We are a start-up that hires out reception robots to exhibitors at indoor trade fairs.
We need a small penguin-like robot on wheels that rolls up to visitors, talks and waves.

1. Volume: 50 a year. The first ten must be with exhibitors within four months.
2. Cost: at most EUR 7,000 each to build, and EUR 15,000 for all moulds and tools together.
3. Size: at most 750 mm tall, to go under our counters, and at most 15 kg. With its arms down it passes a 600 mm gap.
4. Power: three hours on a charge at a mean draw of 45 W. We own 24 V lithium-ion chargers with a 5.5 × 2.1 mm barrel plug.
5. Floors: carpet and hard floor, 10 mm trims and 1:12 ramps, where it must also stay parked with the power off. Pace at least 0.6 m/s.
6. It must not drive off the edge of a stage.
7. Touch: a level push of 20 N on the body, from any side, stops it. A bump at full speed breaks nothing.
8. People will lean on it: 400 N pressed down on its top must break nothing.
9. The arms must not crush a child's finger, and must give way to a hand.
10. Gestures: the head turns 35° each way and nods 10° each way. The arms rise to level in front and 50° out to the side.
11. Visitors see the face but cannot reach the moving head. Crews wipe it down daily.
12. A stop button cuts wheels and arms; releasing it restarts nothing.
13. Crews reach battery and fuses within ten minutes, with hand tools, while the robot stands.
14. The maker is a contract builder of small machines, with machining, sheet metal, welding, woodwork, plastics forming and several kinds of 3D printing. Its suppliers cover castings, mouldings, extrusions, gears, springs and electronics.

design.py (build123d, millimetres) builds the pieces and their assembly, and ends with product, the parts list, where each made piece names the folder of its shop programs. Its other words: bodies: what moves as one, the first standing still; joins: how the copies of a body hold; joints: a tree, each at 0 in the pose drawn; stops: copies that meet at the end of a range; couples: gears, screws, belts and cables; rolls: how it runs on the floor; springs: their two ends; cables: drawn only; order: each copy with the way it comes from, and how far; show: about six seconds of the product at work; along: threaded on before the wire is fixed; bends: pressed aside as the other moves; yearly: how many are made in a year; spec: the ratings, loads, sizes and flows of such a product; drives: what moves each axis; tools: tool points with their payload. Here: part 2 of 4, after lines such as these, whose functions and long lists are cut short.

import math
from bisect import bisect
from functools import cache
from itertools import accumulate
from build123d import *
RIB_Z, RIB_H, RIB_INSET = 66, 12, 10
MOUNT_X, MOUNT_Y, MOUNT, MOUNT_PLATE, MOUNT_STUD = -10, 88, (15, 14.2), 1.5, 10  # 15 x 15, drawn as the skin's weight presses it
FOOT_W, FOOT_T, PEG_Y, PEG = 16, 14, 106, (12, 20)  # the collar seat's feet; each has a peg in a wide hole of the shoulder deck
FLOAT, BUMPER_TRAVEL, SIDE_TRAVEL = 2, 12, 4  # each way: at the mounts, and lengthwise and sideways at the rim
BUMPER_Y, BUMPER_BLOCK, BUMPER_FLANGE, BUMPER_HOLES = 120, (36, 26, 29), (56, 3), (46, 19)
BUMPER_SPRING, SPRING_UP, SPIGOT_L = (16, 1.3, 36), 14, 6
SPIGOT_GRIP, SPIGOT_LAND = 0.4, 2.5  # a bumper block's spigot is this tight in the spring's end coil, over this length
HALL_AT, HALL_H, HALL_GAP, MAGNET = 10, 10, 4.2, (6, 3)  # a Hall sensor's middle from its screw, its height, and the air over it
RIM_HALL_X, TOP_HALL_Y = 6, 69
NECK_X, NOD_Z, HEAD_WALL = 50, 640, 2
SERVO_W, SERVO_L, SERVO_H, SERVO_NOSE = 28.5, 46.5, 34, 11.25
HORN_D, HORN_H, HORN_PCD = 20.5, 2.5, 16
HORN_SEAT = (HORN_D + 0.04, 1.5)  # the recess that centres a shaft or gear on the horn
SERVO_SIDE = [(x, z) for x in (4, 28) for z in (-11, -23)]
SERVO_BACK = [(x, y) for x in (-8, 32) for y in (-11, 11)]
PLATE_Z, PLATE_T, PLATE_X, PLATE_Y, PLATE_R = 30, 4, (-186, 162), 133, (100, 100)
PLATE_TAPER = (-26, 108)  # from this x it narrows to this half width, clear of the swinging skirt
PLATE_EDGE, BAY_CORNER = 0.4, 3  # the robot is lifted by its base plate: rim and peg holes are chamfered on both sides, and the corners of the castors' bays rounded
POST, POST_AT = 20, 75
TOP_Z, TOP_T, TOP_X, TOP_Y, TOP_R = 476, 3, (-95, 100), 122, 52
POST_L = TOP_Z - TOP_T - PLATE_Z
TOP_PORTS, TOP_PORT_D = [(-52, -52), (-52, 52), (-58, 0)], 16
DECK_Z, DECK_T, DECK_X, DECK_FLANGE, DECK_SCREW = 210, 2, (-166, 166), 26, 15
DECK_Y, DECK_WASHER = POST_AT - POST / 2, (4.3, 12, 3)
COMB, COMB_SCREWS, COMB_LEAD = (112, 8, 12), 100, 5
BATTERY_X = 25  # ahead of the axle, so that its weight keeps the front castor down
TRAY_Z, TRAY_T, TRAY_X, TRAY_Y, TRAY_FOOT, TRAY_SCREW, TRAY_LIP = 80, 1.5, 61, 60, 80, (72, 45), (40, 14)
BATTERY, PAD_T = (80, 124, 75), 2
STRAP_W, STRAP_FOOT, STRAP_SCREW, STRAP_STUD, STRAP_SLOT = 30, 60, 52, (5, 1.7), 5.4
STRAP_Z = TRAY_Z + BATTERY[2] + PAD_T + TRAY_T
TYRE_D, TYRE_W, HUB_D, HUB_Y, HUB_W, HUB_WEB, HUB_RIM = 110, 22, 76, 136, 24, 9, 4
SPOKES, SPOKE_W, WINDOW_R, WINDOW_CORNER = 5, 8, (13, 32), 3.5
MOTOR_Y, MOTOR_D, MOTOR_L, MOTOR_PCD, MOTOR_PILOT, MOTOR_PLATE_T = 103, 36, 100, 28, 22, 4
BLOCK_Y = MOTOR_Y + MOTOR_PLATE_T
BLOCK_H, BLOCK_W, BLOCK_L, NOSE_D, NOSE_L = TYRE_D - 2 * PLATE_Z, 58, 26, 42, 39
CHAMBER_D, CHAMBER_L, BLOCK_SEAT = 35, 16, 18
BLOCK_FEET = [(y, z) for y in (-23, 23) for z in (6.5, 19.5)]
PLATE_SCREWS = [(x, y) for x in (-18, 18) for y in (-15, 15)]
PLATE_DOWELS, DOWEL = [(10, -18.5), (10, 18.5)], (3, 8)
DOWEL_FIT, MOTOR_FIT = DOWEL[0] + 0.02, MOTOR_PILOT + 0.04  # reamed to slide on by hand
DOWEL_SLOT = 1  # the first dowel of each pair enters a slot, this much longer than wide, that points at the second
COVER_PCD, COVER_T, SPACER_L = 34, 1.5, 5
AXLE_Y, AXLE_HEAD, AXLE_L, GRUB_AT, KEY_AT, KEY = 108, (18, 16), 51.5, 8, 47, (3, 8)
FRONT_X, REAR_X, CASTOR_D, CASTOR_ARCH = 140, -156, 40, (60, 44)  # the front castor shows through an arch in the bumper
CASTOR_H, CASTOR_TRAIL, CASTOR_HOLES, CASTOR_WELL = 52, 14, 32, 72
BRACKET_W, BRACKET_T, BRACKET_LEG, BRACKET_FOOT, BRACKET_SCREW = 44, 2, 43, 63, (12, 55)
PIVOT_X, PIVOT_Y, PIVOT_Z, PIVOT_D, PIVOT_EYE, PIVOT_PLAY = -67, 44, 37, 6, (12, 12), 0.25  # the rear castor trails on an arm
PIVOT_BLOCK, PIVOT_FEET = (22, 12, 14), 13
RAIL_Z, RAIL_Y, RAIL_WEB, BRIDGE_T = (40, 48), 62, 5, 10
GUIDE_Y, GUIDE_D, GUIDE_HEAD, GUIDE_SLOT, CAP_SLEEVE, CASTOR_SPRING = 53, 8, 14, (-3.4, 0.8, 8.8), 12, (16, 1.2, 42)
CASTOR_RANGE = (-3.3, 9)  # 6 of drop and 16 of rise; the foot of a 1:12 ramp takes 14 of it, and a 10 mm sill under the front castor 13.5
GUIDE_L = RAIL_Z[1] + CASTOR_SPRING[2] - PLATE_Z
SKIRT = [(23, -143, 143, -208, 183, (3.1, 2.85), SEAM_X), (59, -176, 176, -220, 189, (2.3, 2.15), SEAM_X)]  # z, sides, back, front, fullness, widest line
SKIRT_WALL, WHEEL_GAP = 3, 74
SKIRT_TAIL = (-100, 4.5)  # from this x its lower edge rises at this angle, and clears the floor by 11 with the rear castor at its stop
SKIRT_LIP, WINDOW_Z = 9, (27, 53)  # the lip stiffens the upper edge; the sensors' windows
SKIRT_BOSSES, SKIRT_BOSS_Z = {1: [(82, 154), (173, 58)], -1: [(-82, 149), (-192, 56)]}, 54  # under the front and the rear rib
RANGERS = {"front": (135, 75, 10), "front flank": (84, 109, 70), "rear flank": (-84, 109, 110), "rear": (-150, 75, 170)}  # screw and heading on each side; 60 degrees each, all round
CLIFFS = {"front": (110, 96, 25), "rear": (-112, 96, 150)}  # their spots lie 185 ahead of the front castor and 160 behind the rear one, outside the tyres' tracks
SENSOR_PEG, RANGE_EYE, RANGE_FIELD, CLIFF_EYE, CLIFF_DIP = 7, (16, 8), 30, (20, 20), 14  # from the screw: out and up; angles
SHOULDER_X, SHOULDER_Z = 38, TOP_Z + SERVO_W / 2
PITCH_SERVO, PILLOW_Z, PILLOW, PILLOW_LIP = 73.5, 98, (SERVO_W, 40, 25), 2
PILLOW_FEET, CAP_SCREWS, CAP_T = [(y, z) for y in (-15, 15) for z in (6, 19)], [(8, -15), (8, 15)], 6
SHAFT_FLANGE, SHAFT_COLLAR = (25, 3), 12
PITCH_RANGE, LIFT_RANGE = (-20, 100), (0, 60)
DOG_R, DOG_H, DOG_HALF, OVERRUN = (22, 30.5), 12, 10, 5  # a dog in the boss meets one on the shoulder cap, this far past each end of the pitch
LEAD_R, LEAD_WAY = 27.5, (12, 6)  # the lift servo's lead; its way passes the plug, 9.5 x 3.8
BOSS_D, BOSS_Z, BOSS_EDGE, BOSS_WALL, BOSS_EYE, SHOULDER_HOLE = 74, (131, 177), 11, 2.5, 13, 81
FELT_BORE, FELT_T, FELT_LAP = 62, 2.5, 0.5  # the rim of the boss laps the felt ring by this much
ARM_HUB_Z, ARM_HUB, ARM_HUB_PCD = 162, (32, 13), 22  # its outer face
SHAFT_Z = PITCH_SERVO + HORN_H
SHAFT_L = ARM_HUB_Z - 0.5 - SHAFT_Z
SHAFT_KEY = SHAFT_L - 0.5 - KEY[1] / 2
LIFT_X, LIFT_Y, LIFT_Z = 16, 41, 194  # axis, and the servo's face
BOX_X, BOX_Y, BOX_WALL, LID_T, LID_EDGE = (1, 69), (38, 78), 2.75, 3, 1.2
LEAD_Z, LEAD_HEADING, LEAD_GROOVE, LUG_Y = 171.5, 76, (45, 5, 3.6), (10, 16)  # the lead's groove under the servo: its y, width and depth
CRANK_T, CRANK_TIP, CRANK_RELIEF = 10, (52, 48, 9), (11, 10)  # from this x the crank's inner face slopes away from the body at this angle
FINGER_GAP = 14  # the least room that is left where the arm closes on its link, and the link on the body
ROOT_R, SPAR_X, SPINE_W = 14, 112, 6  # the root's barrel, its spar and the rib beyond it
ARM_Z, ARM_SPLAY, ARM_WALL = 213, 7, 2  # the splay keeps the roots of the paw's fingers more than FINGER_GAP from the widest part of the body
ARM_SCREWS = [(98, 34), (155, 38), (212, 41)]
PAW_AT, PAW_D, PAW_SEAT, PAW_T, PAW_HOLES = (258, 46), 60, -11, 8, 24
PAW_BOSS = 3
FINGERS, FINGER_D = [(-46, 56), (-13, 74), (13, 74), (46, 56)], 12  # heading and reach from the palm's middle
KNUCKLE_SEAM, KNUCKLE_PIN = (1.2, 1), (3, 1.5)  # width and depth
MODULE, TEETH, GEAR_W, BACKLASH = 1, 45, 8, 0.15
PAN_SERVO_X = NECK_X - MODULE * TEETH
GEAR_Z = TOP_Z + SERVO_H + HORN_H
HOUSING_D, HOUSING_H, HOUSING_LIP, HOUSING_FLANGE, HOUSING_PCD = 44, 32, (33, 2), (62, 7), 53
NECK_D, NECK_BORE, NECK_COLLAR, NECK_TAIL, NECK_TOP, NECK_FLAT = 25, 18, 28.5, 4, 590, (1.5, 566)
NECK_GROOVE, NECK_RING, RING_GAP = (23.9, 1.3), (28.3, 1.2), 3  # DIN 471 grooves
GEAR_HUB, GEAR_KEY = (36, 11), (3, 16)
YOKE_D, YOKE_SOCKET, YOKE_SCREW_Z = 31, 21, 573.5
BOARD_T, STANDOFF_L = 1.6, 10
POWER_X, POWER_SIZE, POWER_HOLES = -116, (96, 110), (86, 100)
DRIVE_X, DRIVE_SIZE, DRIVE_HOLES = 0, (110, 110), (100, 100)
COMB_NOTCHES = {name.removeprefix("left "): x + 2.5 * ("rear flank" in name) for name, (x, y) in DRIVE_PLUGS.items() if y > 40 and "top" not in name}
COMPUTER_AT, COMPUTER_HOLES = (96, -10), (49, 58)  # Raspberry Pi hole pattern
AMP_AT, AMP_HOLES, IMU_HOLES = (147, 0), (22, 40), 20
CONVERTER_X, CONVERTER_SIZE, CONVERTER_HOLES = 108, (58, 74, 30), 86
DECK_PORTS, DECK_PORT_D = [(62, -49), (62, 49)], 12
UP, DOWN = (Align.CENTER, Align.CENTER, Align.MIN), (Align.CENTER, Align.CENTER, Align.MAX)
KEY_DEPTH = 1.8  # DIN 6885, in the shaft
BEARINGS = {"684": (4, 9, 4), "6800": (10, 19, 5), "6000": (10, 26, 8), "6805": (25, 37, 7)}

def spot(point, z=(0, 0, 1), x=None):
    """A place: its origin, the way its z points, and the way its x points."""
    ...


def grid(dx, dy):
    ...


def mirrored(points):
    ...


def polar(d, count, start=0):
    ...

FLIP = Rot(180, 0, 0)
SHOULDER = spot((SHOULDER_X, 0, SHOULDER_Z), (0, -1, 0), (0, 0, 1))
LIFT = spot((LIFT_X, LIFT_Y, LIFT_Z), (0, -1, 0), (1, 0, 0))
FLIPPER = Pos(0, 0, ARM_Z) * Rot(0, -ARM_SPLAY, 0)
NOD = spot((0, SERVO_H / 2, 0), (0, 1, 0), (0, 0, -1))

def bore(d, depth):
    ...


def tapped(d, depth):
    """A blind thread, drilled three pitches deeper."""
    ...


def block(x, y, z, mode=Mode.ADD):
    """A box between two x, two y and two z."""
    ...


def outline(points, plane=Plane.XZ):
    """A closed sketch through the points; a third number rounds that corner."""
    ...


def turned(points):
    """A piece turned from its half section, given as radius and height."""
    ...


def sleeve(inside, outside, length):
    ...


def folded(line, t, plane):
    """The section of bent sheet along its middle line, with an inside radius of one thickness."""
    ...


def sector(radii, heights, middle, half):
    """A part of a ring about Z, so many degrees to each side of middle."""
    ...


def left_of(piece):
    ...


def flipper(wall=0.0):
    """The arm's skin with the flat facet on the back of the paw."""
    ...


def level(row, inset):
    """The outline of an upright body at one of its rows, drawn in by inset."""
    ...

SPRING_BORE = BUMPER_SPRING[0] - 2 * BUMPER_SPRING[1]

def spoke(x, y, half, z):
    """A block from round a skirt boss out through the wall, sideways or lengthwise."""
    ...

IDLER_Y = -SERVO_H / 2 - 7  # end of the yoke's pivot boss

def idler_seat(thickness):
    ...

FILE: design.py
def make_nod_yoke():
    """Sits on the neck shaft's flat and holds the nod servo between two cheeks. Its screw lies under the chin, so the head goes on whole."""
    top, half = NECK_TOP - NOD_Z, SERVO_W / 2
    with BuildPart() as yoke:
        with Locations((0, 0, top + 3)):
            Cylinder(YOKE_D / 2, YOKE_SOCKET + 3, align=DOWN)
        block((-half - 3, half + 3), (-SERVO_H / 2 - 3.3, 13), (top, 3))
        with Locations(spot((0, -SERVO_H / 2 - 0.3, 0), (0, 1, 0))):
            Cylinder(6, -IDLER_Y - SERVO_H / 2 - 0.3, align=DOWN)
        extrude(outline([(-half - 0.15, top + 3), (half + 0.15, top + 3), (half + 0.15, 2), (half + 1.15, 3), (-half - 1.15, 3), (-half - 0.15, 2)], Plane.XZ.offset(SERVO_H / 2 + 0.3)), SERVO_H + 4, dir=(0, 1, 0), mode=Mode.SUBTRACT)
        block((-half, half), (-SERVO_H / 2 - 0.3, 20), (3, 10), Mode.SUBTRACT)
        with BuildSketch(Plane.XY.offset(top)):
            Circle(NECK_D / 2 + 0.15)
            with Locations((NECK_FLAT[0] - NECK_D / 2 - 5.1, 0)):
                Rectangle(10, NECK_D, mode=Mode.SUBTRACT)
        extrude(amount=-YOKE_SOCKET, mode=Mode.SUBTRACT)
        with Locations((0, 0, top + 3)):
            bore(NECK_BORE, 4)
        with Locations(spot((YOKE_D / 2 + 1, 0, YOKE_SCREW_Z - NOD_Z), (1, 0, 0))):
            bore(3.4, 8)
            bore(6.6, 1.5)
        with Locations([NOD * spot((x, 0, z), (0, 1, 0)) for x, z in SERVO_SIDE]):
            Cylinder(1.4, 50, mode=Mode.SUBTRACT)
        with Locations(spot((0, IDLER_Y, 0), (0, -1, 0))):
            bore(4, 6.7)
    return yoke.part


# ================================================================ neck
@cache
def teeth(z):
    """The involute outline that both pan gears share."""
    pitch, base, tip, root = (MODULE * d / 2 for d in (TEETH, TEETH * math.cos(math.radians(20)), TEETH + 2, TEETH - 2.5))
    involute = lambda r: math.tan(a := math.acos(base / r)) - a
    half = lambda r: math.degrees((math.pi * MODULE / 2 - BACKLASH) / (2 * pitch) + involute(pitch) - involute(r))
    at = lambda r, a: Vector(r, 0).rotate(Axis.Z, a)
    with BuildSketch(Plane.XY.offset(z)) as wheel:
        with BuildLine():
            for a in (k * 360 / TEETH for k in range(TEETH)):
                for s in (-1, 1):
                    ThreePointArc(*[at(r, a + s * half(r)) for r in (root, pitch, tip)])
                Line(at(tip, a - half(tip)), at(tip, a + half(tip)))
                Line(at(root, a + half(root)), at(root, a + 360 / TEETH - half(root)))
        make_face()
    return wheel.sketch


def make_pan_pinion():
    with BuildPart() as pinion:
        extrude(teeth(-HORN_SEAT[1]), GEAR_W + HORN_SEAT[1], dir=(0, 0, 1))
        bore(*HORN_SEAT)
        with Locations((0, 0, GEAR_W)):
            bore(8, GEAR_W)
            with Locations(polar(HORN_PCD, 4, 45)):
                bore(2.2, GEAR_W)
    return pinion.part


GEAR_L, GEAR_KEYWAY = GEAR_W + GEAR_HUB[1], NECK_D / 2 + 1.4


def make_pan_gear():
    """Keyed to the neck shaft, between its collar and a retaining ring."""
    with BuildPart() as gear:
        extrude(teeth(0), GEAR_W, dir=(0, 0, 1))
        Cylinder(GEAR_HUB[0] / 2, GEAR_L, align=UP)
        Cylinder(NECK_D / 2, GEAR_L, align=UP, mode=Mode.SUBTRACT)
        block((0, GEAR_KEYWAY), (-GEAR_KEY[0] / 2, GEAR_KEY[0] / 2), (0, GEAR_L), Mode.SUBTRACT)  # DIN 6885 keyway
    return gear.part


def neck_housing_line():
    seat, lip, top = BEARINGS["6805"][1] / 2, HOUSING_LIP[0] / 2, HOUSING_H - HOUSING_LIP[1]
    return [(seat + 0.5, 0), (HOUSING_FLANGE[0] / 2, 0), (HOUSING_FLANGE[0] / 2, HOUSING_FLANGE[1]), (HOUSING_D / 2, HOUSING_FLANGE[1]), (HOUSING_D / 2, HOUSING_H),
            (lip, HOUSING_H), (lip, top), (seat, top), (seat, 0.5)]


def make_neck_housing():
    with BuildPart() as housing:
        revolve(outline(neck_housing_line()), Axis.Z)
        with Locations([(x, y, HOUSING_FLANGE[1]) for x, y in polar(HOUSING_PCD, 4, 45)]):
            bore(4, HOUSING_FLANGE[1])
        with Locations([(x, y, HOUSING_FLANGE[1]) for x, y in polar(HOUSING_PCD, 2)]):
            bore(DOWEL[0], HOUSING_FLANGE[1])
    return housing.part


NECK_SPACER = (33.5, 36.9, HOUSING_H - HOUSING_LIP[1] - 2 * BEARINGS["6805"][2])


def make_neck_spacer():
    return sleeve(*NECK_SPACER)


NECK_GROOVES, GEAR_KEY_AT = (-NECK_GROOVE[1], GEAR_Z + GEAR_L - TOP_Z), GEAR_Z + GEAR_L / 2 - TOP_Z


def neck_shaft_line():
    """The seats are h6: the shaft slides down through both bearings by hand. Its collar rests on the upper inner ring and carries the head; a retaining ring under the lower one keeps it in."""
    seat, r, seats, gear, top = NECK_D / 2, NECK_D / 2 - 0.025, HOUSING_H - HOUSING_LIP[1], GEAR_Z - TOP_Z, NECK_TOP - TOP_Z
    return [(NECK_BORE / 2, -NECK_TAIL), (seat - 0.5, -NECK_TAIL), (seat, 0.5 - NECK_TAIL), (seat, seats), (NECK_COLLAR / 2, seats), (NECK_COLLAR / 2, gear),
            (r, gear), (r, top - 0.8), (r - 0.8, top), (NECK_BORE / 2, top)]


def make_neck_shaft():
    with BuildPart() as shaft:
        revolve(outline(neck_shaft_line()), Axis.Z)
        with Locations([(0, 0, z) for z in NECK_GROOVES]):
            add(sleeve(NECK_GROOVE[0], NECK_COLLAR, NECK_GROOVE[1]), mode=Mode.SUBTRACT)
        with BuildSketch(Plane.YZ.offset(NECK_D / 2 - KEY_DEPTH)):  # DIN 6885 keyseat
            with Locations((0, GEAR_KEY_AT)):
                SlotOverall(GEAR_KEY[1], GEAR_KEY[0], rotation=90)
        extrude(amount=GEAR_KEY[0], mode=Mode.SUBTRACT)
        block((NECK_FLAT[0] - NECK_D / 2, -NECK_D), (-NECK_D, NECK_D), (NECK_FLAT[1] - TOP_Z, NECK_TOP), Mode.SUBTRACT)
        with Locations(spot((NECK_D / 2, 0, YOKE_SCREW_Z - TOP_Z), (1, 0, 0))):
            bore(3, 6)
    return shaft.part


# ================================================================ shoulders and arms
def make_shoulder_block():
    high, wide, long = PILLOW
    seat = BEARINGS["6800"][1]
    with BuildPart() as pillow:
        Box(high, wide, long, align=UP)
        with Locations((0, 0, long)):
            bore(seat, long - PILLOW_LIP)
            bore(16, long)
            Cone(seat / 2, seat / 2 + 0.4, 0.4, align=DOWN, mode=Mode.SUBTRACT)
            with Locations(CAP_SCREWS):
                tapped(3, 8)
        with Locations([spot((-high / 2, y, z), (-1, 0, 0)) for y, z in PILLOW_FEET]):
            tapped(4, 9)
    return pillow.part


SHOULDER_SPACER = (16, 18.9, PILLOW[2] - PILLOW_LIP - 2 * BEARINGS["6800"][2])


def make_shoulder_spacer():
    return sleeve(*SHOULDER_SPACER)


SHAFT_SPACER = (10.1, 12.8, SHOULDER_SPACER[2])


def make_shaft_spacer():
    """One between the bearings' inner rings and two up to the hub: the end screw clamps the whole stack against the shaft's collar."""
    return sleeve(*SHAFT_SPACER)


def shoulder_shaft_line():
    flange, t = SHAFT_FLANGE
    step = PILLOW_Z + PILLOW_LIP - SHAFT_Z
    return [(0, 0), (HORN_SEAT[0] / 2, 0), (HORN_SEAT[0] / 2, -HORN_SEAT[1]), (flange / 2, -HORN_SEAT[1]), (flange / 2, t), (SHAFT_COLLAR / 2, t), (SHAFT_COLLAR / 2, step),
            (5, step), (5, SHAFT_L - 0.5), (4.5, SHAFT_L), (0, SHAFT_L)]


def keyseat(middle):
    """DIN 6885, in a 10 mm shaft along Z, open at its end."""
    with BuildSketch(Plane.YZ.offset(5 - KEY_DEPTH)) as seat:
        with Locations((0, middle + KEY[1] / 2)):
            SlotOverall(2 * KEY[1], KEY[0], rotation=90)
    extrude(seat.sketch, 3, mode=Mode.SUBTRACT)


def make_shoulder_shaft():
    """Centred on the servo's horn, h6 in the bearings, keyed to the arm's hub. The servo's encoder so always reads the arm, and the servo gives way to a hand at its current limit."""
    with BuildPart() as shaft:
        revolve(outline(shoulder_shaft_line()), Axis.Z)
        with Locations([(x, y, SHAFT_FLANGE[1]) for x, y in polar(HORN_PCD, 4, 45)]):
            bore(2.2, SHAFT_FLANGE[1])
        with Locations((0, 0, SHAFT_L)):
            tapped(4, 11)
        keyseat(SHAFT_KEY)
    return shaft.part


def make_shoulder_cap():
    """Keeps the bearings in and backs the felt ring. Its two dogs stop the arm, its cheeks pass that torque to the block, and the lead runs through the forward of its rounded windows."""
    dog = 90 - (PITCH_RANGE[1] - PITCH_RANGE[0]) / 2 - OVERRUN - DOG_HALF
    with BuildPart() as cap:
        with BuildSketch():
            Circle(BOSS_D / 2)
            Circle(8, mode=Mode.SUBTRACT)
            with Locations(CAP_SCREWS):
                Circle(1.7, mode=Mode.SUBTRACT)
            with Locations(mirrored([(0, LEAD_R)])):
                SlotOverall(*LEAD_WAY, mode=Mode.SUBTRACT)
        extrude(amount=CAP_T)
        fillet([edge for edge in cap.edges() if abs(abs(edge.center().Y) - LEAD_R) < LEAD_WAY[1] and abs(edge.center().Z - CAP_T / 2) > 1], 0.8)
        for s in (-1, 1):
            block((-PILLOW[0] / 2 + 1, PILLOW[0] / 2), (s * (PILLOW[1] / 2 + 0.2), s * (PILLOW[1] / 2 + 3.6)), (-6, 0))
            sector(DOG_R, (CAP_T, CAP_T + DOG_H), 90 + 90 * s, dog)
    return cap.part


def make_felt_ring():
    """Drawn free: the rim of the boss squeezes only its outer edge, by a fifth, so the arm turns lightly."""
    return sleeve(FELT_BORE, BOSS_D - 2 * (BOSS_WALL - FELT_LAP), FELT_T)


HUB_HOLES = polar(ARM_HUB_PCD, 3, 60)


def make_arm_hub():
    """Keyed on the shoulder shaft and held by its end screw."""
    with BuildPart() as hub:
        with BuildSketch():
            Circle(ARM_HUB[0] / 2)
            Circle(5, mode=Mode.SUBTRACT)
            Rectangle(6.4, KEY[0], align=(Align.MIN, Align.CENTER), mode=Mode.SUBTRACT)  # DIN 6885 keyway
            with Locations(HUB_HOLES):
                Circle(1.7, mode=Mode.SUBTRACT)
        extrude(amount=ARM_HUB[1])
        chamfer([edge for edge in hub.edges().group_by(Axis.Z)[-1] if edge.length > math.pi * ARM_HUB[0] - 1], 0.5)
    return hub.part


LID_Z = LIFT_Z + SERVO_W / 2
LID = [(BOX_X[0] + 3, BOX_Y[0], 2), (BOX_X[1], BOX_Y[0], 3), (BOX_X[1], BOX_Y[1], 3), (BOX_X[0] + 3, BOX_Y[1], 2)]

@cache
def make_right_link():
    """The round boss, the crank ahead of it and the box for the lift servo, in one piece. The crank thins toward its tip, and so keeps a finger's width from the widening body."""
    r, (inner, outer), hub = BOSS_D / 2, BOSS_Z, ARM_HUB_Z
    (wide, high), (lane, groove, deep), floor = LEAD_WAY, LEAD_GROOVE, LIFT_Z - SERVO_W / 2
    with BuildPart() as crank:
        with BuildSketch(Plane.XY.offset(outer - 1)):
            with BuildLine():
                CenterArc((0, 0), r - 7, 0, 360)
                CenterArc((BOX_X[0] + 9, BOX_Y[1] - 10), 8, 0, 360)
                CenterArc(CRANK_TIP[:2], CRANK_TIP[2], 0, 360)
            make_hull()
        extrude(amount=-CRANK_T)
        split(bisect_by=Plane(Pos(CRANK_RELIEF[0], 0, outer - 1 - CRANK_T) * Rot(0, -CRANK_RELIEF[1], 0)), keep=Keep.TOP)
    with BuildPart() as link:
        revolve(outline([(r - BOSS_WALL, inner), (r, inner), (r, outer, BOSS_EDGE), (0, outer), (0, outer - 4), (r - BOSS_WALL, outer - 4, BOSS_EDGE - 3)]), Axis.Z)
        add(crank.part)
        with Locations((0, 0, hub - 2)):  # pad that centres the hub, and the dog
            Cylinder(ARM_HUB[0] / 2 + 3, outer + 1 - hub, align=UP)
            Cylinder(ARM_HUB[0] / 2 + 0.15, 2, align=UP, mode=Mode.SUBTRACT)
        sector((DOG_R[0], r - 1), (inner + 0.5, outer - 9), -90 - sum(PITCH_RANGE) / 2, DOG_HALF)
        extrude(outline([(BOX_X[0], outer - 1, 3), (BOX_X[1], outer - 1, 3), (BOX_X[1], LID_Z), (BOX_X[0] + 2, LID_Z), (BOX_X[0], LID_Z - 3)], Plane.XZ.offset(-BOX_Y[0])), BOX_Y[0] - BOX_Y[1])
        fillet(link.edges().filter_by(Axis.Z).filter_by_position(Axis.Y, BOX_Y[1] - 0.1, BOX_Y[1] + 0.1).group_by(Axis.X)[-1], 3)
        extrude(outline([(LIFT_X - 8, outer - 2), (LIFT_X + 12, outer - 2), (LIFT_X + 7.5, LIFT_Z + 7.5, 7), (LIFT_X - 7.5, LIFT_Z + 7.5, 7)], Plane.XZ.offset(-LUG_Y[0])), LUG_Y[0] - LUG_Y[1])
        block((LIFT_X - SERVO_NOSE - 0.3, BOX_X[1] - BOX_WALL), (LIFT_Y - 0.3, LIFT_Y + SERVO_H + 0.3), (LIFT_Z - SERVO_W / 2, LID_Z), Mode.SUBTRACT)
        block((LIFT_X - 11, LIFT_X + 11), (BOX_Y[0], LIFT_Y), (LIFT_Z - 11, LID_Z), Mode.SUBTRACT)
        with Locations([LIFT * spot((x, -SERVO_W / 2, z), (0, 1, 0)) for x, z in SERVO_SIDE]):
            bore(2.8, 4)
            with Locations((0, 0, -3)):
                bore(5.4, 14)
        with Locations((0, 0, outer)):
            bore(BOSS_EYE, outer - hub)
        with Locations(Rot(0, 0, LEAD_HEADING)):  # the lead's way from the boss into the box
            block((LEAD_R - 7, LEAD_R + 5), (-wide / 2, wide / 2), (hub, LEAD_Z), Mode.SUBTRACT)
            block((LEAD_R - 7, lane + 5), (-wide / 2, wide / 2), (LEAD_Z - high / 2, LEAD_Z + high / 2), Mode.SUBTRACT)
            block((lane - 2, lane + 5), (-wide / 2, wide / 2), (LEAD_Z, floor), Mode.SUBTRACT)
        ramp = [(LIFT_X - 4, LEAD_Z - 2), (LIFT_X + 4, LEAD_Z - 2), (LIFT_X + 20, floor - deep), (CRANK_TIP[0] + 4, floor - deep), (CRANK_TIP[0] + 10, floor), (LIFT_X - 4, floor)]
        extrude(outline(ramp, Plane.XZ.offset(-lane)), groove / 2, both=True, mode=Mode.SUBTRACT)
        with Locations([Pos(x, y, hub) * FLIP for x, y in HUB_HOLES]):
            bore(4, 8)
        with Locations(spot((LIFT_X, LUG_Y[0], LIFT_Z), (0, -1, 0))):
            idler_seat(LUG_Y[1] - LUG_Y[0])
    return link.part


def make_left_link():
    return left_of(make_right_link())


def make_right_lid():
    with BuildPart() as lid:
        extrude(outline(LID, Plane.XY.offset(LID_Z)), LID_T)
        chamfer(lid.edges().group_by(Axis.Z)[-1], LID_EDGE)
        with Locations([(LIFT_X + x, LIFT_Y - z, LID_Z + LID_T) for x, z in SERVO_SIDE[::2]]):
            bore(2.8, LID_T)
            bore(5.2, 1.4)
    return lid.part


def make_left_lid():
    return left_of(make_right_lid())


ROOT_Y = (LUG_Y[1] + 1, LIFT_Y - HORN_H)


@cache
def finger_room(wall=0.0):
    """What the arm leaves free all through its lift: a finger's width from both corners of the servo box's lid and, under its nose, from the face of the boss."""
    near, far = (round(math.hypot(x - LIFT_X, LID_Z + LID_T - LIFT_Z)) for x in (LID[0][0] + LID_EDGE, LID[1][0]))
    with BuildPart() as room:
        with Locations(spot((LIFT_X, BOX_Y[0] - 1 - wall, LIFT_Z), (0, 1, 0))):
            Cylinder(far + FINGER_GAP + wall, 60, align=UP)
        split(bisect_by=Plane.XY.offset(LIFT_Z + near + FINGER_GAP + wall), keep=Keep.BOTTOM)
        with Locations(Pos(LIFT_X, 0, LIFT_Z) * Rot(0, LIFT_RANGE[1], 0)):
            block((-60, 0), (-10, BOX_Y[1]), (-30, BOSS_Z[1] + FINGER_GAP + wall - LIFT_Z))
    return room.part


def arm_half(side):
    """Outer or inner half of the flipper, walled in where it faces the servo box, with the bosses that join them."""
    with BuildPart() as hollow:
        add(flipper(ARM_WALL))
        add(finger_room(ARM_WALL), mode=Mode.SUBTRACT)
        if side < 0:  # the root runs on as a solid spar, and then as a rib from screw to screw
            block((LIFT_X, SPAR_X), (ROOT_Y[0], BOX_Y[0] - 1), (150, 250), Mode.SUBTRACT)
            (x0, y0), (x1, y1) = ARM_SCREWS[0], ARM_SCREWS[-1]
            extrude(outline([(x0, y0 - SPINE_W / 2), (x1, y1 - SPINE_W / 2), (x1, y1 + SPINE_W / 2), (x0, y0 + SPINE_W / 2)], Plane(FLIPPER)), 40, both=True, mode=Mode.SUBTRACT)
        with Locations([FLIPPER * Pos(x, y) for x, y in ARM_SCREWS]):
            Cylinder(4 if side > 0 else 5.5, 80, mode=Mode.SUBTRACT)
    with BuildPart() as half:
        add(flipper())
        add(hollow.part, mode=Mode.SUBTRACT)
        add(finger_room(), mode=Mode.SUBTRACT)
        split(bisect_by=Plane(FLIPPER), keep=Keep.TOP if side > 0 else Keep.BOTTOM)
    return half.part


@cache
def make_right_cover():
    with BuildPart() as cover:
        add(arm_half(1))
        with Locations([FLIPPER * Pos(x, y) * FLIP for x, y in ARM_SCREWS]):
            bore(2.3, 11)
    return cover.part


def make_left_cover():
    return left_of(make_right_cover())


@cache
def make_right_forearm():
    """The inner half of the arm: its root is bolted to the lift servo's horn, and the paw sits on a pad at its end."""
    with BuildPart() as pad:
        with Locations(FLIPPER * Pos(*PAW_AT, PAW_SEAT)):
            Cylinder(PAW_D / 2 - 1, -PAW_SEAT - 1, align=UP)
        add(flipper(ARM_WALL / 2), mode=Mode.SUBTRACT)
        with Locations(FLIPPER * Pos(*PAW_AT, PAW_SEAT)):
            Cylinder(PAW_D / 2 - 1, ARM_WALL + 0.5, align=UP)
        with Locations([FLIPPER * Pos(PAW_AT[0], PAW_AT[1] + s * PAW_HOLES / 2, PAW_SEAT) for s in (-1, 1)]):
            Cylinder(5, PAW_BOSS, align=UP)
    with BuildPart() as arm:
        add(arm_half(-1))
        add(pad.part)
        with Locations(FLIPPER * Pos(*PAW_AT, PAW_SEAT)):
            bore(PAW_D + 0.6, 3)
        block((-20, LIFT_X + 19), (-20, ROOT_Y[0]), (150, LIFT_Z + 13), Mode.SUBTRACT)
        with BuildPart(mode=Mode.PRIVATE) as root:
            with BuildSketch(Plane.XZ.offset(-ROOT_Y[0])):
                add(outline([(LIFT_X, LIFT_Z - ROOT_R), (LIFT_X + 22, LIFT_Z - ROOT_R, 20), (BOX_X[1], LIFT_Z + 9), (BOX_X[1], LIFT_Z + 17), (LIFT_X - 9, LIFT_Z + 17), (LIFT_X - 9, LIFT_Z)], Plane.XY))
                with Locations((LIFT_X, LIFT_Z)):
                    Circle(ROOT_R)
            extrude(amount=ROOT_Y[0] - BOX_Y[0] + 1)
            with Locations(LIFT * Pos(0, 0, HORN_H)):
                Cylinder(HORN_D / 2, 3, align=UP)
        add(root.part)
        with Locations([LIFT * Pos(x, y, 50) for x, y in polar(HORN_PCD, 4, 45)]):
            bore(2.3, 50)
            bore(4.4, 50 - HORN_H - 4)
        with Locations(spot((LIFT_X, ROOT_Y[0], LIFT_Z), (0, -1, 0))):
            bore(4, 7)
        with Locations([FLIPPER * Pos(x, y) for x, y in ARM_SCREWS]):
            bore(3.3, 4)
            with Locations((0, 0, -4)):
                bore(6.6, 30)
        with Locations([FLIPPER * Pos(PAW_AT[0], PAW_AT[1] + s * PAW_HOLES / 2) for s in (-1, 1)]):
            bore(3.3, 15)
            bore(6.6, -PAW_SEAT - PAW_BOSS)
    return arm.part


def make_left_forearm():
    return left_of(make_right_forearm())


def make_paw():
    """A round palm with four round-tipped fingers that curl inward. Their knuckles have seams and pin marks, but are rigid"""
    seams = []
    with BuildPart() as paw:
        revolve(outline([(0, 0), (PAW_D / 2, 0), (PAW_D / 2, -PAW_T, 6), (0, -PAW_T)]), Axis.Z)
        for heading, reach in FINGERS:
            root, knuckle, tip = (Vector(r, 0, z).rotate(Axis.Z, heading) for r, z in ((PAW_D / 2 - 9, -6.2), (reach - 19, -6.2), (reach - 4, -9)))
            for a, b, d0, d1 in ((root, knuckle, FINGER_D, FINGER_D - 1.5), (knuckle, tip, FINGER_D - 1.5, FINGER_D - 4)):
                with Locations(spot(a, b - a)):
                    Cone(d0 / 2, d1 / 2, (b - a).length, align=UP)
            for centre, d in ((root, FINGER_D + 0.6), (knuckle, FINGER_D + 0.4), (tip, FINGER_D - 3.4)):
                with Locations(spot(centre, tip - knuckle)):
                    Sphere(d / 2)
            for a, b, gone, d in ((root, knuckle, 9.5, FINGER_D - 0.6), (knuckle, tip, 4.2, FINGER_D - 2.2)):
                seams.append(spot(a + (b - a).normalized() * gone, b - a) * sleeve(d - 2 * KNUCKLE_SEAM[1], d + 2, KNUCKLE_SEAM[0]))
            with Locations([spot(knuckle + way * (FINGER_D / 2 + 0.5), way) for s in (-1, 1) for way in [Vector(0, s).rotate(Axis.Z, heading)]]):
                bore(KNUCKLE_PIN[0], KNUCKLE_PIN[1] + 0.3)
        add(seams, mode=Mode.SUBTRACT)
        with Locations([(0, s * PAW_HOLES / 2) for s in (-1, 1)]):
            bore(2.3, PAW_T - 1)
    return paw.part


def xy(places):
    return [(round(p.position.X, 3), round(p.position.Y, 3)) for p in places]


POSTS = grid(2 * POST_AT, 2 * POST_AT)
GUIDES = mirrored([(REAR_X, GUIDE_Y)])
BRACKET_FEET = [(FRONT_X + x, y) for x, y in grid(2 * BRACKET_SCREW[0], 2 * BRACKET_SCREW[1])]
TRAY_HOLES = grid(2 * TRAY_SCREW[0], 2 * TRAY_SCREW[1])
TRAY_FEET = [(BATTERY_X + x, y) for x, y in TRAY_HOLES]
BUMPER_FEET = mirrored([(x, BUMPER_Y + y) for x, y in grid(*BUMPER_HOLES)])
DRIVE_FEET = mirrored([(y, BLOCK_Y + z) for y, z in BLOCK_FEET])
PIVOT_BLOCK_Y = PIVOT_Y - (PIVOT_EYE[1] + PIVOT_BLOCK[1]) / 2 - PIVOT_PLAY
PIVOT_HOLES = mirrored([(PIVOT_X + s * PIVOT_FEET / 2, PIVOT_BLOCK_Y) for s in (-1, 1)])
RANGER_SPOTS, CLIFF_SPOTS = ([Pos(x, s * y, PLATE_Z) * Rot(0, 0, s * a) for s in (-1, 1) for x, y, a in group.values()] for group in (RANGERS, CLIFFS))
PLATE_CUT = {5.5: POSTS + DRIVE_FEET, 4.5: GUIDES + PIVOT_HOLES}
PLATE_TAPPED = {4: BRACKET_FEET + TRAY_FEET, 3: xy(RANGER_SPOTS + CLIFF_SPOTS)}
PLATE_PEGS, PLATE_PEG_D = xy(p * Pos(SENSOR_PEG, 0) for p in RANGER_SPOTS + CLIFF_SPOTS), 3


def plate(x, y, radii, t, holes, taper=None):
    """A flat plate under z = 0, with rounded rear and front corners, and holes by diameter."""
    half = [*([(x[0], taper[1], radii[0]), (taper[0], y)] if taper else [(x[0], y, radii[0])]), (x[1], y, radii[1])]
    with BuildPart() as flat:
        with BuildSketch(Plane.XY.offset(-t)):
            add(outline([*((p[0], -p[1], *p[2:]) for p in half), *half[::-1]], Plane.XY))
            for d, points in holes:
                with Locations(points):
                    Circle(d / 2, mode=Mode.SUBTRACT)
        extrude(amount=t)
    return flat.part


def base_plate_blank():
    with BuildPart() as base:
        add(plate(PLATE_X, PLATE_Y, PLATE_R, PLATE_T, [*PLATE_CUT.items(), *PLATE_TAPPED.items(), (PLATE_PEG_D, PLATE_PEGS)], PLATE_TAPER))
        with BuildSketch():  # each castor swivels in an open bay
            with Locations((FRONT_X + CASTOR_WELL / 2, 0), (REAR_X - CASTOR_WELL / 2, 0)):
                SlotCenterToCenter(CASTOR_WELL, CASTOR_WELL)
        extrude(amount=-PLATE_T, mode=Mode.SUBTRACT)
        corners = base.edges().filter_by(Axis.Z).group_by(Axis.X)
        fillet(corners[0] + corners[-1], BAY_CORNER)
    return base.part


def make_base_plate():
    with BuildPart() as base:
        add(base_plate_blank())
        chamfer([edge for face in base.faces().filter_by(Plane.XY) for edge in face.outer_wire().edges()], PLATE_EDGE)
        with Locations([Pos(x, y, 0) * face for x, y in PLATE_PEGS for face in (Pos(), Pos(0, 0, -PLATE_T) * FLIP)]):
            Cone(PLATE_PEG_D / 2, PLATE_PEG_D / 2 + PLATE_EDGE, PLATE_EDGE, align=DOWN, mode=Mode.SUBTRACT)
    return base.part


PITCH_CASE = SHOULDER * Pos(0, 0, PITCH_SERVO) * Rot(0, 0, 90)
PAN_CASE = Pos(PAN_SERVO_X, 0, TOP_Z + SERVO_H) * Rot(0, 0, 180)
PITCH_FEET = mirrored([(SHOULDER_X - x, PITCH_SERVO + z) for x, z in SERVO_SIDE])
PAN_FEET = [(PAN_SERVO_X - x, y) for x, y in SERVO_BACK]
PILLOW_HOLES = mirrored([(SHOULDER_X + y, PILLOW_Z + z) for y, z in PILLOW_FEET])
MOUNTS, PEGS, TOP_HALLS = (mirrored([point]) for point in ((MOUNT_X, MOUNT_Y), (MOUNT_X, PEG_Y), (MOUNT_X - HALL_AT, TOP_HALL_Y)))
TOP_HALL_PEGS = [(x + SENSOR_PEG, y) for x, y in TOP_HALLS]
HOUSING_FEET = [(NECK_X + x, y) for x, y in polar(HOUSING_PCD, 4, 45)]
HOUSING_DOWELS, PAN_FIT = [(NECK_X + x, y) for x, y in polar(HOUSING_PCD, 2)], 2.6


def make_shoulder_deck():
    """The neck's round dowel hole and the pan servo's close holes are drilled in one jig, which sets the gears' centres; the slot only clocks the neck. A pitch servo's holes are wide: its shaft locates it."""
    with BuildPart() as deck:
        add(plate(TOP_X, TOP_Y, (TOP_R, TOP_R), TOP_T, [(5.5, POSTS), (4.5, PILLOW_HOLES + HOUSING_FEET + MOUNTS), (3.2, PITCH_FEET), (PAN_FIT, PAN_FEET), (DOWEL_FIT, HOUSING_DOWELS[1:]),
                                                        (TOP_PORT_D, TOP_PORTS), (HOUSING_LIP[0], [(NECK_X, 0)]), (PEG[0] + 2 * FLOAT, PEGS), (3, TOP_HALLS + TOP_HALL_PEGS)]))
        with BuildSketch():
            with Locations(HOUSING_DOWELS[0]):
                SlotCenterToCenter(DOWEL_SLOT, DOWEL_FIT)
        extrude(amount=-TOP_T, mode=Mode.SUBTRACT)
    return deck.part


POST_FLANK = [(10, -10), (10, -3), (8.2, -3), (8.2, -5.5), (6.6, -5.5), (4, -2.9), (4, 2.9), (6.6, 5.5), (8.2, 5.5), (8.2, 3), (10, 3)]  # 20 x 20 T-slot profile, slot 6
POST_SECTION = [p for k in range(4) for p in [[(x, y), (-y, x), (-x, -y), (y, -x)][k] for x, y in POST_FLANK]]
POST_THREAD, POST_CROSS = 14, DECK_Z - DECK_SCREW - PLATE_Z


def make_post():
    with BuildPart() as post:
        extrude(outline(POST_SECTION, Plane.XY), POST_L)
        Cylinder(2.1, POST_L, align=UP, mode=Mode.SUBTRACT)
        with Locations(Pos(0, 0, POST_L), FLIP):
            bore(5, POST_THREAD)
        with Locations(spot((0, POST / 2, POST_CROSS), (0, 1, 0))):
            bore(4.5, POST)
    return post.part


def hat(foot, leg, high, t):
    """The middle line of a top-hat section that stands on z = 0."""
    return [(-foot, t / 2), (-leg, t / 2), (-leg, high - t / 2), (leg, high - t / 2), (leg, t / 2), (foot, t / 2)]


DECK_LINE = [(s * (DECK_Y - DECK_T / 2), z) for s, z in ((-1, -DECK_FLANGE), (-1, -DECK_T / 2), (1, -DECK_T / 2), (1, -DECK_FLANGE))]
BRACKET_LINE = hat(BRACKET_FOOT, BRACKET_LEG, CASTOR_H + BRACKET_T - PLATE_Z, BRACKET_T)
TRAY_LINE = hat(TRAY_FOOT, TRAY_X, TRAY_Z - PLATE_Z, TRAY_T)
STRAP_LINE = hat(STRAP_FOOT, BATTERY[0] / 2 + 1, STRAP_Z - TRAY_Z, TRAY_T)
BOARD_POSTS = [(cx + x, cy + y) for (cx, cy), holes in (((POWER_X, 0), POWER_HOLES), ((DRIVE_X, 0), DRIVE_HOLES), (AMP_AT, AMP_HOLES)) for x, y in grid(*holes)]
COMPUTER_POSTS = [(COMPUTER_AT[0] + x, COMPUTER_AT[1] + y) for x, y in grid(*COMPUTER_HOLES)]
CONVERTER_FEET = mirrored([(CONVERTER_X, CONVERTER_HOLES / 2)])


def make_electronics_deck():
    with BuildPart() as deck:
        extrude(folded(DECK_LINE, DECK_T, Plane.YZ), DECK_X[1], both=True)
        for d, points in ((4.2, BOARD_POSTS + COMPUTER_POSTS), (5.4, CONVERTER_FEET), (DECK_PORT_D, DECK_PORTS)):
            with Locations(points):
                bore(d, DECK_T)
        with Locations([spot((s * x, DECK_Y, -DECK_SCREW), (0, 1, 0)) for x in (POST_AT, COMB_SCREWS / 2) for s in (-1, 1)]):
            bore(5.4, 2 * DECK_Y)
    return deck.part


def make_lead_comb():
    """Each motor and sensor lead is pressed into a notch, which takes the pull off its plug."""
    long, thick, high = COMB
    with BuildPart() as comb:
        with BuildSketch():
            with Locations((0, thick / 2)):
                RectangleRounded(long, thick, 1)
            for name, x in COMB_NOTCHES.items():
                with Locations((x, COMB_LEAD - 1.3)):
                    Rectangle(3.6 if name == "motor" else 2.5, thick, align=(Align.CENTER, Align.MIN), mode=Mode.SUBTRACT)
        extrude(amount=high / 2, both=True)
        with Locations([spot((s * COMB_SCREWS / 2, thick, 0), (0, 1, 0)) for s in (-1, 1)]):
            bore(4.5, thick)
    return comb.part


def make_castor_bracket():
    with BuildPart() as bracket:
        extrude(folded(BRACKET_LINE, BRACKET_T, Plane.YZ), BRACKET_W / 2, both=True)
        for d, points in ((4.5, grid(2 * BRACKET_SCREW[0], 2 * BRACKET_SCREW[1])), (5.4, grid(CASTOR_HOLES, CASTOR_HOLES))):
            with Locations(points):
                Cylinder(d / 2, 100, mode=Mode.SUBTRACT)
    return bracket.part


def make_battery_tray():
    """Bridges the two motors; a lip at each end keeps the pack from sliding sideways."""
    top = TRAY_Z - PLATE_Z
    with BuildPart() as tray:
        extrude(folded(TRAY_LINE, TRAY_T, Plane.XZ), TRAY_Y, both=True)
        for s in (-1, 1):
            lip = [(s * TRAY_Y, top - TRAY_T / 2), (s * (TRAY_Y + 1 + 1.5 * TRAY_T), top - TRAY_T / 2), (s * (TRAY_Y + 1 + 1.5 * TRAY_T), top + TRAY_LIP[1])]
            extrude(folded(lip, TRAY_T, Plane.YZ), TRAY_LIP[0] / 2, both=True)
        for d, points in ((4.5, TRAY_HOLES), (5.4, [(-STRAP_SCREW, 0), (STRAP_SCREW, 0)])):
            with Locations(points):
                Cylinder(d / 2, 200, mode=Mode.SUBTRACT)
    return tray.part


def make_battery_strap():
    """To change the pack: rear shell off, the rear screw out, this strap sideways off its front stud, then the pack up 20 and out astern."""
    with BuildPart() as strap:
        extrude(folded(STRAP_LINE, TRAY_T, Plane.XZ), STRAP_W / 2, both=True)
        for d, points in ((4.5, [(-STRAP_SCREW, 0)]), (4.2, [(-IMU_HOLES / 2, 0), (IMU_HOLES / 2, 0)])):
            with Locations(points):
                Cylinder(d / 2, 200, mode=Mode.SUBTRACT)
        with BuildSketch():
            with Locations((STRAP_SCREW, -STRAP_W / 2)):
                SlotCenterToCenter(STRAP_W, STRAP_SLOT, rotation=90)
        extrude(amount=TRAY_T, mode=Mode.SUBTRACT)
    return strap.part


def make_battery_pad():
    """Foam, drawn 1 mm into the pack that it presses down."""
    return plate((-34, 34), STRAP_W / 2, (2, 2), PAD_T + 1, [])


BLOCK_CROWN = [(x, y - BLOCK_Y) for x, y in BUMPER_FEET if y > 0]  # for the bumper block


def make_drive_block():
    """x up, z outward: a chamber for the coupling, then one bore for both wheel bearings."""
    seat = BEARINGS["6000"][1]
    with BuildPart() as drive:
        Box(BLOCK_H, BLOCK_W, BLOCK_L, align=UP)
        Cylinder(NOSE_D / 2, NOSE_L, align=UP)
        with Locations((0, 0, NOSE_L)):
            bore(seat, NOSE_L - BLOCK_SEAT)
            bore(22, NOSE_L)
            Cone(seat / 2, seat / 2 + 0.4, 0.4, align=DOWN, mode=Mode.SUBTRACT)
            with Locations(polar(COVER_PCD, 3)):
                tapped(3, 7)
        with Locations(FLIP):
            bore(CHAMBER_D, CHAMBER_L)
            with Locations(PLATE_SCREWS):
                tapped(4, 10)
            with Locations(PLATE_DOWELS):
                bore(DOWEL[0], DOWEL[1] - MOTOR_PLATE_T + 1)
                bore(DOWEL[0] - 0.3, DOWEL[1] - MOTOR_PLATE_T + 2)
        with Locations([spot((BLOCK_H / 2, y, z), (1, 0, 0)) for y, z in BLOCK_CROWN]):
            tapped(3, 10)
        with Locations([spot((-BLOCK_H / 2, y, z), (-1, 0, 0)) for y, z in BLOCK_FEET]):
            tapped(5, 12)
        with Locations(spot((BLOCK_H / 2, 0, AXLE_Y + GRUB_AT - BLOCK_Y), (1, 0, 0))):  # for the set screw's key
            bore(5, 10)
    return drive.part


def make_motor_plate():
    """A round hole and a slot take the drive block's dowels, and centre the motor's pilot on the axle."""
    with BuildPart() as flange:
        add(plate((1 - BLOCK_H / 2, BLOCK_H / 2), BLOCK_W / 2 - 7, (3, 3), MOTOR_PLATE_T,
                  [(MOTOR_FIT, [(0, 0)]), (3.4, polar(MOTOR_PCD, 4)), (4.5, PLATE_SCREWS), (DOWEL_FIT, PLATE_DOWELS[1:])]))
        with BuildSketch():
            with Locations(PLATE_DOWELS[0]):
                SlotCenterToCenter(DOWEL_SLOT, DOWEL_FIT, rotation=90)
        extrude(amount=-MOTOR_PLATE_T, mode=Mode.SUBTRACT)
    return flange.part


def make_bearing_cover():
    with BuildPart() as cover:
        with BuildSketch():
            Circle(NOSE_D / 2)
            Circle(10, mode=Mode.SUBTRACT)
            with Locations(polar(COVER_PCD, 3)):
                Circle(1.7, mode=Mode.SUBTRACT)
        extrude(amount=COVER_T)
    return cover.part


def axle_line():
    d, head = AXLE_HEAD
    step = BLOCK_Y + BLOCK_SEAT - AXLE_Y
    return [(0, 0), (d / 2, 0), (d / 2, head), (7, head), (7, step), (5, step), (5, AXLE_L - 0.5), (4.5, AXLE_L), (0, AXLE_L)]


def make_axle():
    with BuildPart() as axle:
        revolve(outline(axle_line()), Axis.Z)
        with Locations(FLIP):
            bore(8, AXLE_HEAD[1] - 2.5)
            bore(7.8, AXLE_HEAD[1] - 1.5)
        with Locations((0, 0, AXLE_L)):
            tapped(4, 10)
        with Locations(spot((AXLE_HEAD[0] / 2, 0, GRUB_AT), (1, 0, 0))):
            bore(4, 7)
        keyseat(KEY_AT)
    return axle.part


AXLE_SPACER, WHEEL_SPACER = (10.1, 14, SPACER_L), (22, 25.9, SPACER_L)


def make_axle_spacer():
    return sleeve(*AXLE_SPACER)


def make_wheel_spacer():
    return sleeve(*WHEEL_SPACER)


def hub_line():
    r, lip = HUB_D / 2, HUB_W - TYRE_W
    return [(5, HUB_W - HUB_WEB), (r - HUB_RIM, HUB_W - HUB_WEB), (r - HUB_RIM, 0), (r + 2, 0), (r + 2, lip), (r, lip), (r, HUB_W - 0.8), (r - 0.8, HUB_W), (5, HUB_W)]


def hub_window():
    with BuildSketch() as window:
        Circle(WINDOW_R[1])
        Circle(WINDOW_R[0], mode=Mode.SUBTRACT)
        with PolarLocations(0, SPOKES):
            Rectangle(HUB_D, SPOKE_W, align=(Align.MIN, Align.CENTER), mode=Mode.SUBTRACT)
        fillet(window.vertices(), WINDOW_CORNER)
    return window.sketch


def make_wheel_hub():
    with BuildPart() as hub:
        revolve(outline(hub_line()), Axis.Z)
        extrude(hub_window(), HUB_W, dir=(0, 0, 1), mode=Mode.SUBTRACT)
        block((0, 6.4), (-KEY[0] / 2, KEY[0] / 2), (0, HUB_W), Mode.SUBTRACT)  # DIN 6885 keyway
    return hub.part


def make_castor_arm():
    """Trails from two pivots that lie low and far ahead of the castor, so that a sill's push helps to lift it. Its bridge carries the castor, and its rails the springs;
    the guide pins pass through slots without touching."""
    (under, seat), r, half = RAIL_Z, PIVOT_EYE[0] / 2, BRACKET_W / 2
    inner, outer, top = PIVOT_Y - PIVOT_EYE[1] / 2, PIVOT_Y + PIVOT_EYE[1] / 2, CASTOR_H + BRIDGE_T
    eye = [(PIVOT_X + r, PIVOT_Z - r, r - 0.2), (PIVOT_X + r, seat, r), (PIVOT_X - 30, seat), (PIVOT_X - 30, under), (PIVOT_X - r / 2, PIVOT_Z - r, r)]
    rail = [(PIVOT_X - r, inner), (PIVOT_X - r, outer), (REAR_X + 12, RAIL_Y), (REAR_X - 12, RAIL_Y, 6), (REAR_X - half, inner + RAIL_WEB), (REAR_X - half, inner)]
    web = [(PIVOT_X - r, seat), (REAR_X + half, top), (REAR_X - half, top), (REAR_X - half, seat)]
    with BuildPart() as arm:
        extrude(outline(eye, Plane.XZ.offset(-inner)), PIVOT_EYE[1], dir=(0, 1, 0))
        extrude(outline(rail, Plane.XY.offset(under)), seat - under, dir=(0, 0, 1))
        extrude(outline(web, Plane.XZ.offset(-inner)), RAIL_WEB, dir=(0, 1, 0))
        block((REAR_X - half, REAR_X + half), (0, inner), (CASTOR_H, top))
        with Locations(spot((PIVOT_X, outer, PIVOT_Z), (0, 1, 0))):
            bore(PIVOT_D + PIVOT_PLAY, PIVOT_EYE[1])
        with BuildSketch(Plane.XY.offset(under)):
            SlotCenterPoint((REAR_X + sum(GUIDE_SLOT[:2]) / 2, GUIDE_Y), (REAR_X + GUIDE_SLOT[1], GUIDE_Y), GUIDE_SLOT[2])
        extrude(amount=seat - under, mode=Mode.SUBTRACT)
        mirror(about=Plane.XZ)
        with Locations([(REAR_X + x, y, top) for x, y in grid(CASTOR_HOLES, CASTOR_HOLES)]):
            bore(5, BRIDGE_T)
    return arm.part


def make_pivot_block():
    """Stands on the base plate; the castor arm's pivot screw goes into its face."""
    with BuildPart() as pillar:
        Box(*PIVOT_BLOCK, align=UP)
        with Locations(spot((0, -PIVOT_BLOCK[1] / 2, PIVOT_Z - PLATE_Z), (0, -1, 0))):
            bore(5, PIVOT_BLOCK[1])
        with Locations([Pos(s * PIVOT_FEET / 2, 0) * FLIP for s in (-1, 1)]):
            tapped(4, 8)
    return pillar.part


def rail_height(face, angle, stop_d):
    """How high a face of the arm's rail stands at this angle, behind a round stop on the guide pin."""
    a = math.radians(angle)
    return round(PIVOT_Z + (PIVOT_X - REAR_X + stop_d / 2) * math.tan(a) + (face - PIVOT_Z) / math.cos(a), 1)


GUIDE_FOOT = rail_height(RAIL_Z[0], CASTOR_RANGE[0], GUIDE_HEAD) - PLATE_Z
CAP_L = 3 + PLATE_Z + GUIDE_L - rail_height(RAIL_Z[1], CASTOR_RANGE[1], CAP_SLEEVE)


def guide_line():
    r = GUIDE_D / 2 - 0.05
    return [(0, 0), (GUIDE_HEAD / 2, 0), (GUIDE_HEAD / 2, GUIDE_FOOT), (r, GUIDE_FOOT), (r, GUIDE_L - 0.5), (r - 0.5, GUIDE_L), (0, GUIDE_L)]


def make_guide_pin():
    """Holds the spring's cap down; its foot is the arm's lower stop."""
    with BuildPart() as pin:
        revolve(outline(guide_line()), Axis.Z)
        with Locations(FLIP, (0, 0, GUIDE_L)):
            tapped(4, 9)
    return pin.part


SPRING_CAP = [(2.25, 0), (8.5, 0), (8.5, 3), (CAP_SLEEVE / 2, 3), (CAP_SLEEVE / 2, CAP_L), (GUIDE_D / 2, CAP_L), (GUIDE_D / 2, 3), (2.25, 3)]


def make_spring_cap():
    """Seats the spring; the end of its sleeve is the arm's upper stop."""
    return turned(SPRING_CAP)


def make_castor_spring():
    d, wire, length = CASTOR_SPRING
    return sleeve(d - 2 * wire, d, length)

def make_bumper_spring():
    d, wire, length = BUMPER_SPRING
    return sleeve(d - 2 * wire, d, length)


def sight(eye, near, spread):
    """The room in which a sensor sees: from a window of size near at its eye, opening by the angles spread (sideways, down, up)."""
    far, (wide, high), (side, down, up) = 60, near, (math.tan(math.radians(a)) for a in spread)
    frame = lambda x: Wire.make_polygon([(eye[0] + x, s * (wide / 2 + x * side), eye[1] + (high / 2 + x * up if t > 0 else -high / 2 - x * down)) for s, t in ((-1, -1), (1, -1), (1, 1), (-1, 1))])
    return Solid.make_loft([frame(0), frame(far)], ruled=True)


def apron(side):
    """The black wall ahead of the wheels or behind them. It hangs from its rib by four bosses, and has a window for each sensor."""
    cone = lambda wall: Solid.make_loft([level(row, wall) for row in SKIRT], ruled=True)
    bosses = mirrored(SKIRT_BOSSES[side])
    with BuildPart() as webs:
        for x, y in bosses:
            spoke(x, y, 4, (SKIRT_BOSS_Z, SKIRT[-1][0] - 0.5))
        add(cone(SKIRT_WALL / 2), mode=Mode.INTERSECT)
    with BuildPart() as windows:
        for places, room in ((RANGER_SPOTS, sight(RANGE_EYE, (4, 3), (RANGE_FIELD, RANGE_FIELD, RANGE_FIELD))), (CLIFF_SPOTS, sight(CLIFF_EYE, (6, 5), (2, CLIFF_DIP + 2, 2 - CLIFF_DIP)))):
            add([place * room for place in places if place.position.X * side > 0])
        for z, keep in zip(WINDOW_Z, (Keep.TOP, Keep.BOTTOM)):
            split(bisect_by=Plane.XY.offset(z), keep=keep)
    with BuildPart() as wall:
        add(cone(0))
        add(cone(SKIRT_WALL).split(Plane.XY.offset(SKIRT[-1][0] - SKIRT_WALL), Keep.BOTTOM), mode=Mode.SUBTRACT)
        extrude(Face(level(SKIRT[-1], SKIRT_LIP)), 2 * SKIRT_WALL, dir=(0, 0, -1), mode=Mode.SUBTRACT)
        split(bisect_by=Plane.YZ.offset(side * WHEEL_GAP), keep=Keep.TOP if side > 0 else Keep.BOTTOM)
        add(windows.part, mode=Mode.SUBTRACT)
        add(webs.part)
        with Locations([(x, y, RIB_Z) for x, y in bosses]):
            Cylinder(5, RIB_Z - SKIRT_BOSS_Z + 0.5, align=DOWN)
            bore(2.3, 11)
    return wall.part


def make_skirt():
    with BuildPart() as skirt:
        add(apron(-1))
        split(bisect_by=Plane(Pos(SKIRT_TAIL[0], 0, SKIRT[0][0]) * Rot(0, SKIRT_TAIL[1], 0)), keep=Keep.TOP)
    return skirt.part


def make_bumper():
    with BuildPart() as bumper:
        add(apron(1))
        extrude(outline([(-CASTOR_ARCH[0] / 2, 0), (CASTOR_ARCH[0] / 2, 0), (CASTOR_ARCH[0] / 2, CASTOR_ARCH[1], 10), (-CASTOR_ARCH[0] / 2, CASTOR_ARCH[1], 10)], Plane.YZ), 250, dir=(1, 0, 0), mode=Mode.SUBTRACT)
    return bumper.part


def make_bumper_block():
    """Sits on a drive block, and grips a spring on each end: together they hold the skin in the middle of its swing. The Hall sensor sits on top."""
    (long, wide, high), grip = BUMPER_BLOCK, (SPRING_BORE + SPIGOT_GRIP) / 2
    with BuildPart() as seat:
        Box(BUMPER_FLANGE[0], wide, BUMPER_FLANGE[1], align=UP)
        fillet(seat.edges().filter_by(Axis.Z), 2)
        Box(long, wide, high, align=UP)
        with Locations([spot((s * long / 2, 0, SPRING_UP), (s, 0, 0)) for s in (-1, 1)]):
            Cylinder(grip, SPIGOT_LAND, align=UP)
            with Locations((0, 0, SPIGOT_LAND)):
                Cone(grip, SPRING_BORE / 2 - 0.8, SPIGOT_L - SPIGOT_LAND, align=UP)
        with Locations([(x, y, BUMPER_FLANGE[1]) for x, y in grid(*BUMPER_HOLES)]):
            bore(3.4, BUMPER_FLANGE[1])
        with Locations((RIM_HALL_X - HALL_AT, 0, high)):
            bore(2.3, 9)
            with Locations((SENSOR_PEG, 0)):
                bore(3.1, 4)
    return seat.part


def circuit_board(size, holes, d=3.2, t=BOARD_T):
    with BuildPart() as board:
        with BuildSketch():
            RectangleRounded(*size, 3)
            with Locations(holes):
                Circle(d / 2, mode=Mode.SUBTRACT)
        extrude(amount=t)
    return board.part


def make_power_board():
    return circuit_board(POWER_SIZE, grid(*POWER_HOLES))


def make_drive_board():
    return circuit_board(DRIVE_SIZE, grid(*DRIVE_HOLES))


# ================================================================ standard parts
def keyed(line, top, across, depth):
    with BuildPart() as screw:
        revolve(outline(line), Axis.Z)
        with BuildSketch(Plane.XY.offset(top)):
            RegularPolygon(across / 2, 6, major_radius=False)
        extrude(amount=-depth, mode=Mode.SUBTRACT)
    return screw.part


def shank(d, length):
    return [(0, -length), (0.38 * d, -length), (d / 2, 0.12 * d - length)]


@cache
def cap_screw(d, length):
    r = {2: 1.9, 3: 2.75, 4: 3.5, 5: 4.25}[d]
    return keyed([*shank(d, length), (d / 2, 0), (r, 0), (r, d), (0, d)], d, 0.8 * d, 0.55 * d)


@cache
def button_screw(d, length):
    r, h = 0.95 * d, 0.55 * d
    return keyed([*shank(d, length), (d / 2, 0), (r, 0), (r, 0.15 * h), (0.8 * r, 0.6 * h), (0.42 * r, h), (0, h)], h, 0.6 * d, 0.6 * h)


@cache
def flat_screw(d, length):
    return keyed([*shank(d, length), (d / 2, -0.62 * d), (1.12 * d, 0), (0, 0)], 0, 0.66 * d, 0.4 * d)


@cache
def set_screw(d, length):
    return keyed([*shank(d, length), (d / 2, 0), (0, 0)], 0, d / 2, d / 2)


@cache
def tapping_screw(d, length):
    r, h = 0.95 * d, 0.83 * d
    return turned([(0, -length), (0.1 * d, -length), (d / 2, 0.8 * d - length), (d / 2, 0), (r, 0), (r, 0.58 * h), (0.65 * r, h), (0, h)])


@cache
def insert(d, length):
    return turned([(d / 2, 0), (d / 2, -length), (d / 2 + 0.5, -length), (d / 2 + 0.5, 0)])


@cache
def clinch_nut():
    return turned([(2, -0.9), (2.7, -0.9), (2.7, 0), (3.95, 0), (3.95, 2), (2, 2)])


@cache
def ring(name, inner):
    d, big, width = BEARINGS[name]
    return sleeve(d, d + 0.32 * (big - d), width) if inner else sleeve(d + 0.36 * (big - d), big, width)


def grommet(hole, sheet):
    r = hole / 2
    return turned([(r - 2, 1.5), (r + 2, 1.5), (r + 2, 0), (r, 0), (r, -sheet), (r + 0.8, -sheet), (r - 0.5, -sheet - 2), (r - 2, -sheet - 2)])


def parallel_key(wide, long):
    with BuildPart() as key:
        with BuildSketch():
            SlotOverall(long, wide)
        extrude(amount=wide)
    return key.part


def shoulder_screw(d, length, shoulder, head):
    """The thread starts at z = 0; shoulder and head, each a diameter and a length, stand above it."""
    (r, up), top = (shoulder[0] / 2 - 0.01, shoulder[1]), shoulder[1] + head[1]
    return keyed([*shank(d, length), (d / 2, 0), (r, 0), (r, up), (head[0] / 2, up), (head[0] / 2, top), (0, top)], top, shoulder[0] / 2, 0.6 * head[1])


def make_retaining_ring():
    with BuildPart() as clip:
        add(sleeve(NECK_GROOVE[0], *NECK_RING))
        block((-NECK_RING[0], 0), (-RING_GAP / 2, RING_GAP / 2), (0, NECK_RING[1]), Mode.SUBTRACT)
    return clip.part


def make_dowel():
    with BuildPart() as dowel:
        Cylinder(DOWEL[0] / 2, DOWEL[1], align=UP)
    return dowel.part


def hexagon_nut(d, across, high):
    with BuildPart() as nut:
        with BuildSketch():
            RegularPolygon(across / 2, 6, major_radius=False)
            Circle(d / 2, mode=Mode.SUBTRACT)
        extrude(amount=high)
    return nut.part


def disc(d, high):
    return turned([(0, 0), (d / 2, 0), (d / 2, high), (0, high)])


def make_jack():
    return turned([(0, -13), (3.25, -13), (3.25, -8), (4, -8), (4, 0), (5, 0), (5, 2), (2.8, 2), (2.8, -6), (0, -6)])


def make_rocker():
    with BuildPart() as switch:
        Box(21, 15, 2, align=UP)
        Box(19, 12.7, 11, align=DOWN)
        Box(7.8, 4.8, 17, align=DOWN)
        extrude(outline([(-8.3, 2), (8.3, 2), (8.3, 5), (0, 3), (-8.3, 3)]), 5, both=True)
    return switch.part


def make_tyre():
    return turned([(HUB_D / 2 + 0.05, 0), (TYRE_D / 2, 0, 7), (TYRE_D / 2, TYRE_W, 7), (HUB_D / 2 + 0.05, TYRE_W)])


def make_gearmotor():
    """From the face back: planetary gear, motor can, spring-applied brake, encoder cap."""
    r = MOTOR_D / 2
    with BuildPart() as motor:
        revolve(outline([(4.05, 2), (MOTOR_PILOT / 2, 2), (MOTOR_PILOT / 2, 0), (r, 0), (r, -27), (r - 1, -27), (r - 1, -28), (r, -28), (r, -77), (r - 1, -77), (r - 1, -78), (r, -78), (r, -92), (r - 1.5, -92),
                         (r - 1.5, -MOTOR_L, 2), (0, -MOTOR_L), (0, -6.2), (4.05, -6.2)]), Axis.Z)
        with Locations(polar(MOTOR_PCD, 4)):
            bore(3, 7)
    return motor.part
